Operators of computer rooms bring power and data cables up to their racks through the raised floor. The space below is full of cooled air under slight pressure, and every open hole wastes it. They need a raised floor tile with a brush grommet: cables push through by hand, and the bristles close round them.

The tile replaces an ordinary one on four flat steel pedestal heads, 90 mm across, beside tiles already in place. One person with a suction lifter must raise it without moving its neighbours. Worn brushes must be renewable, and an unused opening must accept a cover later. The room is dry, but damp can rise from the slab. Static charge must drain to the earthed pedestals. Plastics must be flame-retardant.

The maker processes floor panels and has a small moulding department. It has no brush-making machinery, and new tooling is limited to 80,000 euros.

| Subject | Target or limit |
|---|---|
| Yearly volume | 20,000 tiles |
| Floor grid | 600 mm; tile within 0.4 mm of it (EN 12825, class 2), never over |
| Thickness, to match neighbours | 38 mm |
| Height above neighbours | 5 mm at most |
| Mass | 15 kg at most |
| Point load on a 25 mm square, anywhere on the walking face, rim of the opening included | 3 kN, sag 2.5 mm at most |
| Clear cable opening, bristles pressed aside | 170 x 90 mm at least |
| Air leakage at 25 Pa, no cables | 5 L/s at most |
| Pull of a 30 mm cable bundle | 100 N |
| Resistance, walking face and bristles to pedestals | 1e6 to 1e9 ohm |
| Factory cost | 60 euros at most |

---

## What the hole costs

The opening sets two problems against each other. It weakens the panel, and it lets air out. I choose an opening of about 190 x 125 mm, because bristles bent aside take about 23 mm of its width. Left open, it would pass 0.6 × √(2 × 25 / 1.2) × 0.0237 m² = 0.092 m³/s, or 92 L/s. The limit is 5 L/s, so the bristles have to close almost all of it.

The load cases are 3 kN on a small square, 100 N from a cable pulled by hand, and the drag of bristles along their rows. The tile also has to come straight up from a tight grid.

## A panel that one person can lift

Calcium sulphate board is the obvious stiff core. At 36 mm thick, over the 0.32 m² left beside the cutout, it weighs 0.32 × 0.036 × 1,500 = 17 kg. That breaks the 15 kg limit before any skin is added. MDF at 750 kg/m³ comes to about 8.7 kg, and it is cheap and easy to rout, which serves the cost aim.

MDF alone is too soft to rely on. Its bending stiffness is 3,000 × 36³ / 12 = 11.7 million N·mm² per millimetre of width. With 0.5 mm of galvanised steel bonded below and 1.5 mm of phenolic laminate above, the three layers together reach about 40 million. The steel also keeps damp off most of the underside and gives the pedestals a metal face. The stack is 0.5 + 36 + 1.5 = 38 mm.

## Coming out of a tight grid

The tile is 599.8 mm wide at the top. With 0.2 mm of tolerance either way it is made no wider than 600. With 0.2 mm joints on both sides, a square-edged tile would jam after tilting only 0.4 / 38 rad, or 0.6 degrees. I therefore undercut all four sides by 4 degrees, so that the foot follows the top edge out.

Black ABS bands, 0.5 mm thick on 0.1 mm of glue, protect the edges. They stop about 0.6 mm above the underside, so that the steel alone bears on the pedestals.

## Closing the opening from both sides

One row of bristles across the whole width would need about 127 mm of free length. A 0.3 mm nylon filament droops by wL⁴/8EI, which at that length is about 26 mm. Two rows that meet on the long centre line need only 67 mm each, and the same formula gives 2 mm. I take two.

The upper rows are trimmed to 74 mm and reach up to 2 mm past the centre line, so they overlap. A lower row on each side slopes up under the upper one, props it and covers the small gaps beside a cable. It ends 16 mm short of the centre line, which leaves the middle easier to enter.

With 34 filaments a millimetre, a row holds 2.4 mm² of nylon per millimetre. It weighs as much as a 2.4 mm sheet, 27 Pa, so 25 Pa from below only just fails to lift it. The rows are 207.5 mm long and run nearly 9 mm under the ledge at each end of the opening.

The four rows need about 17 km of strip brush a year. The maker has no machinery for that, so the brushes are bought, trimmed and cut to length. All four share one steel back and differ only in bristle height.

## Holding the brushes

Brush channels cast into the frame would have mouths narrower than their insides along the full 200 mm. They would need long slides in the casting die. A separate rail in extruded 6063-T6 aluminium gets the same section from a cheap die, and one rail serves both sides.

Each rail has two lipped channels. The backs slide in from the end with 0.15 mm of play a side, and the skirt of the frame then stops them from sliding out. The 3 mm mouth nips the 3.2 mm thick pack, which aims the row and stops rattle.

The rail's top edge sits in a groove under the frame's ledge, which stops it tipping inward. Two 3.5 mm screws hold it through the skirt. Its foot curls into an apron of 7 mm radius, over which cables turn away under the floor.

## The frame and its cutout

The frame is a 260 x 203 mm flange with a skirt that covers the cut edge of the panel. The flange is 3 mm thick, enough to sink the heads of its four countersunk screws. A recess 2.5 mm deep seats a later cover. A flat 4 mm plate in it would stand 4.5 mm above the floor, within the limit of 5.

Moulded flame-retardant PP would cost less in metal and tooling. But 3 kN on the rim is estimated to give about 25 MPa, at the yield of PP with no margin, and 1 kN on the bare ledge round the opening would pass it. The frame is therefore die-cast in aluminium, which yields at about 140 MPa.

The ledge is 4.5 mm thick. With 3 kN on the middle of its 9 mm width, spread over some 40 mm of length, it sees 6 × 3,000 × 4.5 / (40 × 4.5²) = 100 MPa. At 3 mm it would see 225 MPa. But a 25 mm square overhangs the ledge and can press on its inner edge, 8 mm out, and 6 × 3,000 × 8 / (40 × 4.5²) = 178 MPa is over the yield. The ledge has to grow to about 6 mm, which brings this down to 100 MPa, with the rails' height cut to suit.

The opening's edges are rounded to 1 mm above and below, since a sharp one can cut into a power cable as the bundle is pulled. Along the sides, lips under the ledge keep cables off the rails. Hung 0.35 mm behind the opening's wall, they would leave no room for the radius, so they come level with it to about 0.1 mm. Their own feet are rounded to 0.7 mm.

To help the frame, the panel supports the flange as far in as it can. The cutout is 218 x 156 mm, only 1.5 mm from the skirt on each side. The ribs that guard the rail screws stand further out, so four round reliefs, 4.5 mm deep, let them pass. Widening the whole cutout by that 4.5 mm would cut the support under the long rims from 23.5 to 19 mm.

I put the grommet 61 mm behind the middle of the tile and 6 mm to the right.

## A path for static charge

Charge runs from the bristles through their steel backs and the rail into the frame, then into the laminate, the core and the steel sheet. The rail and the frame therefore stay bare, and the laminate is a dissipative grade. The glue between the layers is conductive. Board of 1e10 to 1e11 ohm·cm adds 1e10 × 3.6 / 3,200, about 1e7 ohm, up to 1e8.

## Making 20,000 a year

- **Bottom sheet:** stamped, outline and window in one stroke. Its edges stay at least 1 mm behind the board's, so no router meets steel.
- **Core and laminate:** bonded oversize, then drilled, routed and sized in one clamping. This lines up their cutouts and sloping edges.
- **Edge bands:** extruded tape, cut long and wide and trimmed after gluing.
- **Frame:** die-cast by a foundry, parted under the flange, with 1 degree of draft. The skirt thins from 2.9 mm at the ledge to 1.7 mm at its foot. The rail-screw holes are drilled and their seats faced, which spares the die its slides.
- **Rails:** extruded, sawn, drilled and tumbled.
- **Brushes and screws:** bought.

## Order of assembly

1. Glue steel and laminate to the core and press.
2. Drill, rout and size the panel, then seal the cutout's wall and the strips of board that the steel leaves bare.
3. Glue and trim the four bands.
4. Slide an upper and a lower brush into each rail.
5. Put both rails into the frame from below and drive their screws from outside.
6. Lower the grommet into the panel and drive the four mounting screws.

To renew a brush, the four mounting screws come out, the grommet lifts, and one rail is unscrewed.

## Check against the brief

The ledge's thickness, the steel's grade, the open tests and the cost still hold up the release.

| Target | Verdict |
|---|---|
| Grid | Met only as made, if sizing and banding hold ±0.2 mm: 599.6 to 600.0 mm. Each 1% of moisture can swell the board by about 0.2 mm, so the swelling has to be measured and the largest width as made lowered by it |
| Thickness | Met: 38 mm |
| Height above neighbours | Met: 3 mm |
| Mass | Met: about 11.4 kg |
| 3 kN on the panel | To be tested: estimated sag 1.2 to 1.5 mm, with about 180 MPa in the steel |
| 3 kN on the rim | Missed at the ledge's inner edge: 178 MPa, against a yield of about 140, until the ledge is thickened. Then to be tested, with about 25 MPa estimated in the rim |
| Clear opening | Met: 189.9 mm long, and about 102 mm wide between the bent bristles, against 170 x 90 |
| Leakage | To be tested: estimated at under 3 L/s |
| Cable pull | To be tested; the rail's lip sees 6 × 100 × 5.65 / (30 × 1.2²) = 78 MPa, against a yield of about 170 |
| Resistance | To be tested |
| Flame-retardant plastics | Met by grade for bands and bristles; laminate to be tested |
| Factory cost and tooling | Not costed; MDF, bought brushes and the common rail serve them, but the cast frame adds to both |

Until the rim and the ledge pass their load test, the grommet gets no load rating, and racks must not be rolled over it. A castor that breaks through could tip a rack onto someone. The casting and its die have to be priced against the 60 and 80,000 euros. The steel's stress also leaves little room in an ordinary forming grade, and DX51D guarantees no yield at all. A structural grade such as S250GD has to replace it before the panel test. Only sheathed power cables may pass the opening, since the metal frame reaches earth only through the core, and a fault to it would trip no breaker. Fibre needs 30 mm of bend radius and has to hang slack.

design.py (build123d, millimetres) builds the pieces and their assembly, and ends with product, the parts list, where each made piece names the folder of its shop programs. Its other words: bodies: what moves as one, the first standing still; joins: how the copies of a body hold; joints: a tree, each at 0 in the pose drawn; flexible: thin and springy; order: each copy with the way it comes from, and how far; show: about six seconds of the product at work; stands: false if it is held, hung or bolted down; mounted: what a wall, door or bench holds; part_of: the larger machine; carries: the load of its use; yearly: how many are made in a year; spec: the ratings, loads, sizes and flows of such a product; tools: tool points with their payload.

FILE: design.py
"""Raised floor tile with a brush grommet."""
from math import radians, tan
from random import Random

from build123d import *


# Panel (EN 12825): the edges mate with the neighbours on the 600 grid, the steel underside with the pedestal heads
# Laminate and core are bonded oversize; then they are routed and sized as one, and banded
GRID, JOINT = 600, 0.2  # the joint keeps the tile free between its neighbours
TILE = GRID - JOINT
UNDERCUT = 4  # degrees, so that the tile lifts clear of its neighbours
SHEET_T, SHEET_R, SETBACK = 0.5, 1, 1  # the cut steel edges stay behind the core's
CORE_T = 36
LAMINATE_T, BAND_T, GLUE = 1.5, 0.5, 0.1  # hot melt lies behind the band
BAND_H = CORE_T + LAMINATE_T  # ends above the steel, so that it never bears on a pedestal
TILE_T = SHEET_T + CORE_T + LAMINATE_T
SLOPE = tan(radians(UNDERCUT))
LAMINATE = TILE - 2 * (BAND_T + GLUE)
CORE = LAMINATE - 2 * LAMINATE_T * SLOPE
SHEET = CORE - 2 * (CORE_T * SLOPE + SETBACK)
GROMMET_AT = (6, 61)

# Charge drains from the bristles through backbone, bare rail and frame into the laminate, which the flange is screwed
# down on, and through conductive glue and the core to the steel on the pedestals
ESD_GRADE = "static dissipative, 1e6 to 1e9 ohm"

# Mounting screws, No. 8 countersunk
SCREW_PITCH = (240, 157)
SCREW_D, SCREW_HEAD, SCREW_HOLE = 4.2, 8.4, 5
SCREW_L, PILOT_D, PILOT_DEPTH = 19, 3, 18

# Frame: z = 0 is the underside of the flange
WALL, DRAFT, EDGE_R = 3, 1, 1
FLANGE_L, FLANGE_W, FLANGE_R = 260, 203, 8
RECESS_L, RECESS_W, RECESS_R, RECESS_DEPTH = 208, 143, 5, 2.5  # seats a blanking cover
OPENING_L, OPENING_W, OPENING_R = 190, 125, 3
FIELD_L, FIELD_W, FIELD_DEPTH, FIELD_PITCH = 185, 16, 0.4, 172  # sunk name fields
GUARD_T, GUARD_H, GUARD_PITCH = 2, 4.5, 127.1  # lips level with the opening's wall, which keep cables off the rails
SKIRT_L, SKIRT_W, SKIRT_R = 209, 147, 2.5  # inside, under the ledge
SKIRT_H, ROOT_R, FOOT_R = TILE_T, 0.8, 0.7  # covers the whole cut edge
RIB_T, RIB_W, RIB_PITCH = 2.5, 4.5, 11  # guard the rail screws' heads
BEAD_T, BEAD_H, GROOVE = 1.6, 2, 2  # the groove takes the rail's top rib
LEDGE_T = 4.5  # bears the point load on its bare width
LEDGE_Z = WALL - RECESS_DEPTH - LEDGE_T  # underside of the ledge

# Cutout: close round the skirt, so that the panel bears the frame's rim, with a relief for each pair of ribs
CUTOUT_PLAY, RELIEF_D, RELIEF_PITCH = 1.5, 22, 143
CUTOUT_L, CUTOUT_W = (inside + 2 * (WALL + CUTOUT_PLAY) for inside in (SKIRT_L, SKIRT_W))
CUTOUT_R = SKIRT_R + WALL + CUTOUT_PLAY
WINDOW_L, WINDOW_W = CUTOUT_L + 2 * SETBACK, RELIEF_PITCH + RELIEF_D + 2 * SETBACK  # in the steel

# Rail: y = 0 is its back, z = 0 the top of its rib
RAIL_L, RAIL_H, RAIL_BACK, RAIL_R = 200, 33.5, 1.6, 0.4
JAW_T, JAW_L, JAW_R, MOUTH = 1.2, 7, 1, 3  # the lips nip the filaments, which aims the row
SLOT_PLAY = 0.15  # a side: the backbones slide in from the end, and out again for renewal
CHANNELS = {"upper": (7, 3), "lower": (21, 12)}  # drop, degrees upward
APRON_R, APRON_ARC = 7, 70  # cables turn over this floor of the lowest channel, which takes an optional vane
LAND_T, LAND_H = 4.5, 6  # thicker back between the brushes, for the screws' thread
RAIL_SCREW_PITCH, RAIL_SCREW_DROP = 160, 13.7
RAIL_SCREW_D, RAIL_SCREW_L, RAIL_PILOT, RAIL_HOLE, SEAT_D = 3.5, 9.5, 3, 4.2, 7.5
RAIL_SCREW_Z = LEDGE_Z - RAIL_SCREW_DROP
SEAT_Y = SKIRT_W / 2 + 2.6  # flat seat under the screw head

# Strip brushes, bought trimmed and cut to length: y = 0 is the back of the backbone, and the bristles point to +y
BRUSH_L = 207.5  # +0/-0.5; floats between the skirt's end walls
STRIP_T, STRIP_R, BACKBONE_W, LEG, CRIMP = 0.6, 0.6, 6, 4.2, 11  # legs closed by CRIMP degrees
WIRE_D, WIRE_Y = 1.6, 2.7  # with the filaments round it, it is wider than the backbone's mouth
FILAMENT_D, FILL = 0.3, 34  # filaments to a millimetre of row
UPPER_TRIM = 74  # reaches just past the centre line
LOWER_TRIM = 57  # ends 16 short of the centre line
PACK_ROOT, PACK_TIP = 3.2, 6.4  # thickness of a row
TUFT_D, TUFTS, LAYERS = 1.25, 32, 4  # one square tuft has the section of eleven filaments
STRAY = 1.2  # how far a tip lies off its line
BUNCHES, BEND_Y = 5, 12  # each row is drawn in bunches, which bend just outside the rail
BUNCH_L = BRUSH_L / BUNCHES
UPPER_BEND, LOWER_BEND = [-88, 85], [-95, 73]  # degrees down and up, which opens 102 between the front and rear rows


def corners(*pitch):
    """Four places round the middle of the grommet."""
    with Locations(GROMMET_AT):
        return [(p.position.X, p.position.Y) for p in GridLocations(*pitch, 2, 2)]


def make_bottom_sheet():
    with BuildPart() as sheet:
        with BuildSketch():
            RectangleRounded(SHEET, SHEET, SHEET_R)
            with Locations(GROMMET_AT):
                RectangleRounded(WINDOW_L, WINDOW_W, CUTOUT_R, mode=Mode.SUBTRACT)
        extrude(amount=SHEET_T)
    return sheet.part


def make_layer(width, thickness, hole_d, hole_depth):
    """A layer of the panel, undercut all round, with the cutout and the holes of the mounting screws."""
    with BuildPart() as layer:
        with BuildSketch(Plane.XY.offset(thickness)):
            Rectangle(width, width)
        extrude(amount=-thickness, taper=UNDERCUT)
        with BuildSketch():
            with Locations(GROMMET_AT):
                RectangleRounded(CUTOUT_L, CUTOUT_W, CUTOUT_R)
            with Locations(RELIEFS):
                Circle(RELIEF_D / 2)
        extrude(amount=thickness, mode=Mode.SUBTRACT)
        with Locations([(x, y, thickness) for x, y in SCREWS]):
            Hole(hole_d / 2, hole_depth)
    return layer.part


def make_core():
    return make_layer(CORE, CORE_T, PILOT_D, PILOT_DEPTH)


def make_top_laminate():
    return make_layer(LAMINATE, LAMINATE_T, SCREW_HOLE, LAMINATE_T)


def make_edge_band():
    """Flat tape, trimmed flush with the laminate and the foot of the core; each laps the end of the next."""
    with BuildPart() as band:
        with BuildSketch(Plane.XZ):
            Trapezoid(TILE - BAND_T, BAND_H, 90 - UNDERCUT, rotation=180, align=(Align.CENTER, Align.MIN))
        extrude(amount=-BAND_T)
    return band.part


def make_frame():
    flare = (SKIRT_H + LEDGE_Z) * tan(radians(DRAFT))
    with BuildPart() as frame:
        # Flange, and the skirt that hangs from it
        with BuildSketch():
            RectangleRounded(FLANGE_L, FLANGE_W, FLANGE_R)
        extrude(amount=WALL, taper=DRAFT)
        with BuildSketch(Plane.XY.reverse()):
            RectangleRounded(SKIRT_L + 2 * WALL, SKIRT_W + 2 * WALL, SKIRT_R + WALL)
        extrude(amount=SKIRT_H, taper=DRAFT)
        with BuildSketch(Plane.XY.offset(-SKIRT_H)):
            RectangleRounded(SKIRT_L + 2 * flare, SKIRT_W + 2 * flare, SKIRT_R + flare)
        extrude(amount=SKIRT_H + LEDGE_Z, taper=DRAFT, mode=Mode.SUBTRACT)
        foot, roof, underside, _ = frame.faces().filter_by(Plane.XY).sort_by(Axis.Z)
        fillet(foot.edges(), FOOT_R)
        fillet(roof.edges(), RAIL_R)
        fillet(underside.inner_wires()[0].edges(), ROOT_R)
        # A pair of ribs beside each rail screw
        with BuildSketch(Plane.XY.reverse()):
            with GridLocations(RAIL_SCREW_PITCH, SKIRT_W + WALL + RIB_W, 2, 2), GridLocations(RIB_PITCH, 0, 2, 1):
                Rectangle(RIB_T, RIB_W)
        extrude(amount=SKIRT_H - WALL, taper=DRAFT)
        # Cover recess and cable opening, with the edges rounded above and below
        with BuildSketch(Plane.XY.offset(WALL).reverse()):
            RectangleRounded(RECESS_L, RECESS_W, RECESS_R)
        extrude(amount=RECESS_DEPTH, taper=DRAFT, mode=Mode.SUBTRACT)
        with BuildSketch(Plane.XY.offset(LEDGE_Z + LEDGE_T).reverse()):
            RectangleRounded(OPENING_L, OPENING_W, OPENING_R)
        extrude(amount=LEDGE_T, taper=DRAFT, mode=Mode.SUBTRACT)
        fillet(frame.edges(Select.LAST).group_by(Axis.Z)[0], EDGE_R)
        ledge, top = frame.faces().filter_by(lambda f: f.normal_at().Z > 0.99).sort_by(Axis.Z)
        fillet(top.edges() + ledge.edges(), EDGE_R)
        # Name fields, with sloping edges
        with BuildSketch(Plane.XY.offset(WALL).reverse()):
            with GridLocations(0, FIELD_PITCH, 1, 2):
                Rectangle(FIELD_L, FIELD_W)
        extrude(amount=FIELD_DEPTH, taper=45, mode=Mode.SUBTRACT)
        # Beads that catch the rails' top ribs
        with BuildSketch(Plane.XY.offset(LEDGE_Z).reverse()):
            with GridLocations(0, SKIRT_W - 2 * GROOVE - BEAD_T, 1, 2):
                Rectangle(OPENING_L, BEAD_T)
        extrude(amount=BEAD_H, taper=DRAFT)
        # Guards in front of the rails' top jaws; they start inside the ledge, above its rounded lower edge
        with BuildSketch(Plane.XY.offset(LEDGE_Z + EDGE_R).reverse()):
            with GridLocations(0, GUARD_PITCH, 1, 2):
                Rectangle(RAIL_L, GUARD_T)
        extrude(amount=GUARD_H + EDGE_R, taper=DRAFT)
        fillet(frame.edges(Select.LAST).filter_by(Axis.X).group_by(Axis.Z)[0], FOOT_R)
        # Screw holes
        with Locations((0, 0, WALL)), GridLocations(*SCREW_PITCH, 2, 2):
            CounterSinkHole(SCREW_HOLE / 2, SCREW_HEAD / 2, WALL, 90)
        for side in (1, -1):
            with Locations(Plane((0, side * SEAT_Y, RAIL_SCREW_Z), (1, 0, 0), (0, side, 0))):
                with GridLocations(RAIL_SCREW_PITCH, 0, 2, 1):
                    Hole(RAIL_HOLE / 2, WALL)
                    Cylinder(SEAT_D / 2, 1, align=(Align.CENTER, Align.CENTER, Align.MIN), mode=Mode.SUBTRACT)
    return frame.part


def channel(inset=0, leg=LEG):
    """The outline of a backbone, set in by inset and closed across its mouth."""
    with BuildSketch() as section:
        with BuildLine():
            base = Line((inset, 0), (inset, BACKBONE_W / 2 - STRIP_T - STRIP_R))
            bend = JernArc(base @ 1, (0, 1), STRIP_R + STRIP_T - inset, -90 - CRIMP)
            side = PolarLine(bend @ 1, leg, -CRIMP)
            Line(side @ 1, ((side @ 1).X, 0))
            mirror(about=Plane.XZ)
        make_face()
    return section.sketch


def rail_section():
    """Two lipped brush channels on a back plate, whose foot curls up into the cable apron."""
    slot = Pos(X=SLOT_PLAY) * channel(-SLOT_PLAY, LEG + SLOT_PLAY)
    with BuildSketch() as jaws:
        with Locations((-JAW_T, 0)):
            Rectangle(JAW_L + JAW_T, BACKBONE_W + 2 * (SLOT_PLAY + JAW_T), align=(Align.MIN, Align.CENTER))
        Rectangle(JAW_L, MOUTH, align=(Align.MIN, Align.CENTER), mode=Mode.SUBTRACT)
        fillet(jaws.vertices().group_by(Axis.X)[-1], JAW_R)
    with BuildSketch() as section:
        Rectangle(RAIL_BACK, RAIL_H, align=(Align.MIN, Align.MAX))
        fillet(section.vertices(), RAIL_R)
        with Locations((0, -RAIL_SCREW_DROP)):
            Rectangle(LAND_T, LAND_H, align=(Align.MIN, Align.CENTER))
        with BuildLine(mode=Mode.PRIVATE):
            apron = CenterArc((RAIL_BACK - RAIL_R, APRON_R - RAIL_H), APRON_R - JAW_T / 2, -90, APRON_ARC)
        SlotArc(apron, JAW_T)
        for drop, tilt in CHANNELS.values():
            seat = Location((RAIL_BACK, -drop), tilt)
            add(seat * jaws.sketch)
            add(seat * slot, mode=Mode.SUBTRACT)
        split(bisect_by=Plane.YZ)
    return section.sketch


def make_rail():
    section = rail_section()
    with BuildPart() as rail:
        with BuildSketch(Plane.YZ):
            add(section)
        extrude(amount=RAIL_L / 2, both=True)
        with Locations(Plane.XZ), Locations((0, -RAIL_SCREW_DROP)), GridLocations(RAIL_SCREW_PITCH, 0, 2, 1):
            Hole(RAIL_PILOT / 2, LAND_T)
    return rail.part


def make_backbone():
    outside, inside = channel(), channel(STRIP_T, LEG + 1)
    with BuildPart() as backbone:
        with BuildSketch(Plane.YZ):
            add(outside)
            add(inside, mode=Mode.SUBTRACT)
        extrude(amount=BRUSH_L / 2, both=True)
    return backbone.part


def make_core_wire():
    with BuildPart() as wire:
        with BuildSketch(Plane.YZ):
            Circle(WIRE_D / 2)
        extrude(amount=BRUSH_L / 2, both=True)
    return wire.part


def make_bristles(trim):
    """Filaments folded round the wire, in staggered layers that fan out to the tips."""
    fold, stray, pitch, tufts = channel(STRIP_T), Random(1).uniform, BUNCH_L / TUFTS, []
    for layer in range(LAYERS):
        level = layer / (LAYERS - 1) - 0.5
        with Locations(((-1) ** layer * pitch / 4, LEG, level * (PACK_ROOT - TUFT_D))):
            roots = GridLocations(pitch, 0, TUFTS, 1).locations
        for root in roots:
            run = Vector(stray(-STRAY, STRAY), trim - LEG - stray(0, STRAY), level * (PACK_TIP - PACK_ROOT))
            with BuildSketch(Plane(root.position, z_dir=run)) as tuft:
                RegularPolygon(TUFT_D / 2, 4, rotation=stray(0, 90))
            tufts.append(extrude(tuft.sketch, amount=run.length))
    with BuildPart() as bristles:
        with BuildSketch(Plane.YZ):
            add(fold)
            with Locations((WIRE_Y, 0)):
                Circle(WIRE_D / 2, mode=Mode.SUBTRACT)
        extrude(amount=BUNCH_L / 2, both=True)
        add(tufts)
    return bristles.part


def make_mounting_screw():
    with BuildPart() as screw:
        with BuildSketch(Plane.XZ):
            Polygon((0, 0), (0, -SCREW_L), (SCREW_D / 2, 5 - SCREW_L), (SCREW_D / 2, (SCREW_D - SCREW_HEAD) / 2),
                    (SCREW_HEAD / 2, 0), align=None)
        revolve(axis=Axis.Z)
        # Cross recess
        for wing in (Plane.XZ, Plane.YZ):
            with BuildSketch(wing):
                Trapezoid(4.8, 2.4, 55, rotation=180, align=(Align.CENTER, Align.MIN))
            extrude(amount=0.5, both=True, mode=Mode.SUBTRACT)
    return screw.part


def make_rail_screw():
    with BuildPart() as screw:
        with BuildSketch(Plane.XZ):
            Polygon((0, -RAIL_SCREW_L), (RAIL_SCREW_D / 2, 2.8 - RAIL_SCREW_L), (RAIL_SCREW_D / 2, 0), (3.3, 0),
                    (3.3, 1.7), (2.2, 2.9), (0, 2.9), align=None)
        revolve(axis=Axis.Z)
    return screw.part


# Places: the front side first, then the rear
GROMMET = Pos(*GROMMET_AT, TILE_T)
SCREWS, RELIEFS = corners(*SCREW_PITCH), corners(RAIL_SCREW_PITCH, RELIEF_PITCH)
SIDES = [GROMMET * Rot(Z=turn) for turn in (0, 180)]
RAILS = [side * Pos(0, -SKIRT_W / 2, LEDGE_Z) * Rot(X=-DRAFT) for side in SIDES]
BRUSHES = [rail * Pos(0, RAIL_BACK, -drop) * Rot(X=tilt) for drop, tilt in CHANNELS.values() for rail in RAILS]
FILLS = [brush * step for brush in BRUSHES for step in GridLocations(BUNCH_L, 0, BUNCHES, 1)]
BANDS = [Rot(Z=90 * i) * Pos(BAND_T / 2, -TILE / 2, TILE_T) * Rot(X=UNDERCUT) for i in range(4)]
RAIL_SCREWS = [side * Pos(x * RAIL_SCREW_PITCH / 2, -SEAT_Y, RAIL_SCREW_Z) * Rot(X=90) for side in SIDES for x in (-1, 1)]

if __name__ == "__main__":
    bottom_sheet, core, top_laminate, edge_band = make_bottom_sheet(), make_core(), make_top_laminate(), make_edge_band()
    frame, rail, backbone, core_wire = make_frame(), make_rail(), make_backbone(), make_core_wire()
    upper_bristles, lower_bristles = make_bristles(UPPER_TRIM), make_bristles(LOWER_TRIM)
    mounting_screw, rail_screw = make_mounting_screw(), make_rail_screw()
    assembly = Compound(children=[
        Location((0, 0, 0)) * bottom_sheet,  # Bottom sheet-1
        Location((0, 0, SHEET_T)) * core,  # Core-1
        Location((0, 0, SHEET_T + CORE_T)) * top_laminate,  # Top laminate-1
        *[place * edge_band for place in BANDS],  # Edge band
        GROMMET * frame,  # Frame-1
        *[place * rail for place in RAILS],  # Rail
        *[place * backbone for place in BRUSHES],  # Backbone
        *[place * Pos(Y=WIRE_Y) * core_wire for place in BRUSHES],  # Core wire
        *[place * upper_bristles for place in FILLS[:2 * BUNCHES]],  # Upper bristles
        *[place * lower_bristles for place in FILLS[2 * BUNCHES:]],  # Lower bristles
        *[place * rail_screw for place in RAIL_SCREWS],  # Rail screw
        *[Location((x, y, TILE_T + WALL)) * mounting_screw for x, y in SCREWS],  # Mounting screw
    ])

ROWS = [[f"{layer} bristles-{side * BUNCHES + n + 1}" for n in range(BUNCHES)] for layer in ("Upper", "Lower") for side in (0, 1)]
BENDS = ["front upper", "rear upper", "front lower", "rear lower"]
STRIP_BRUSH = (f"strip brush {BACKBONE_W} x {BRUSH_L}, heights {UPPER_TRIM} and {LOWER_TRIM}, hot-dip galvanised back and wire, "
               f"{FILL} antistatic nylon filaments of {FILAMENT_D} a mm")
UP, DOWN, END = [0, 0, 1], [0, 0, -1], [1, 0, 0]


def way(place, direction):
    return list((place * Pos(direction)).position - place.position)


def brush_steps(n):
    """The brush comes finished; this is how its supplier builds it."""
    return {"group": f"brush {n}", "steps": [
        {"put": [f"Core wire-{n}"]},
        *[{"put": [bunch], "in_place": "wound"} for bunch in ROWS[n - 1]],  # folded once over the wire
        {"put": [f"Backbone-{n}"], "from": way(BRUSHES[n - 1], (0, -1, 0)), "travel": 15}]}


def rail_steps(n):
    return {"group": f"rail {n}", "steps": [
        {"put": [f"Rail-{n}"]},
        {"put": [f"@brush {n}"], "from": END, "travel": BRUSH_L + 10},
        {"put": [f"@brush {n + 2}"], "from": END, "travel": BRUSH_L + 10}]}


def bend(n, sweep, aside):
    """A cable bends the bristles down or up, with the other layer pushed aside, and they spring back by themselves."""
    # Every filament along the row curves by itself, sideways too
    return {"name": BENDS[n], "type": "hinge", "on": "tile", "moves": BENDS[n], "flexes": ROWS[n][BUNCHES // 2],
            "at": list((BRUSHES[n] * Pos(Y=BEND_Y)).position), "axis": way(BRUSHES[n], END), "range": sweep,
            "after": {BENDS[(n + 2) % 4]: aside}}


def parted(upper, lower, seconds):
    return {"move": dict(zip(BENDS, (upper, upper, lower, lower))), "seconds": seconds}


product = {
    "name": "Raised floor tile with brush grommet",
    "yearly": 20000,
    "pieces": {
        "Bottom sheet": {"folder": "bottom_sheet", "material": "galvanised steel DX51D", "finish": "zinc steel"},
        "Core": {"folder": "core", "material": "MDF", "finish": "MDF"},
        "Top laminate": {"folder": "top_laminate", "material": "phenolic laminate", "grade": ESD_GRADE, "finish": "#deded8 plastic"},
        "Edge band": {"folder": "edge_band", "material": "ABS V0", "finish": "black plastic"},
        "Frame": {"folder": "frame", "material": "aluminium EN AC-46000", "finish": "aluminium"},
        "Rail": {"folder": "rail", "material": "aluminium 6063-T6", "finish": "aluminium"},
        "Backbone": {"bought": STRIP_BRUSH, "material": "galvanised steel DX51D", "finish": "zinc steel"},
        "Core wire": {"bought": STRIP_BRUSH, "material": "mild steel S235", "finish": "zinc steel"},
        "Upper bristles": {"bought": STRIP_BRUSH, "material": "PA6 V0", "finish": "#2a2a2c plastic", "flexible": True},
        "Lower bristles": {"bought": STRIP_BRUSH, "material": "PA6 V0", "finish": "#2a2a2c plastic", "flexible": True},
        "Rail screw": {"bought": f"TAPPING {RAIL_SCREW_D}x{RAIL_SCREW_L}"},
        "Mounting screw": {"bought": f"WOOD {SCREW_D}x{SCREW_L}", "finish": "blackened steel"},
    },
    "bodies": {"tile": ["Core-1"], **{name: [row[BUNCHES // 2]] for name, row in zip(BENDS, ROWS)}},
    "joins": [["Bottom sheet-1", "Core-1", "glue"], ["Top laminate-1", "Core-1", "glue"],
              *[[f"Edge band-{n}", layer, "glue"] for n in range(1, 5) for layer in ("Core-1", "Top laminate-1")],
              # The backbone is closed on the filaments and the wire
              *[[bunch, f"{part}-{n}", "crimp"] for n, row in enumerate(ROWS, 1) for bunch in row
                for part in ("Backbone", "Core wire")]],
    "joints": [*[bend(n, UPPER_BEND, LOWER_BEND[0]) for n in (0, 1)], *[bend(n, LOWER_BEND, UPPER_BEND[1]) for n in (2, 3)]],
    "show": [parted(-22, -26, 1), parted(0, 0, 1), parted(70, 58, 2), parted(0, 0, 2)],
    "order": [
        *[brush_steps(n) for n in range(1, 5)], rail_steps(1), rail_steps(2),
        {"group": "grommet", "steps": [
            {"put": ["Frame-1"]},
            {"put": ["@rail 1"], "from": DOWN, "travel": 45},
            {"put": ["@rail 2"], "from": DOWN, "travel": 45},
            {"put": ["Rail screw-1", "Rail screw-2"], "from": [0, -1, 0], "travel": 40},
            {"put": ["Rail screw-3", "Rail screw-4"], "from": [0, 1, 0], "travel": 40}]},
        {"put": ["Bottom sheet-1"]},
        {"put": ["Core-1"], "from": UP, "travel": 20},
        {"put": ["Top laminate-1"], "from": UP, "travel": 20},  # the pressed panel is then routed, sized and sealed
        *[{"put": [f"Edge band-{n}"], "from": way(place, (0, -1, 0)), "travel": 20} for n, place in enumerate(BANDS, 1)],
        {"put": ["@grommet"], "from": UP, "travel": 50},
        {"put": [f"Mounting screw-{n}" for n in range(1, 5)], "from": UP, "travel": 30}],
    "stands": False, "mounted": ["Bottom sheet-1"], "part_of": "raised floor",  # four pedestal heads hold it up
    "carries": [{"on": ["Top laminate-1"], "newtons": 3000}],  # working point load, borne by the three bonded layers together
    "spec": {"size": [TILE, TILE, TILE_T + WALL], "grams": 11400,
             "mates": [["Bottom sheet-1", "EN 12825 floor grid 600"]],
             "swap": {"pull": UP, "grip": "Top laminate-1", "tools": True}},  # raised with a suction lifter
}
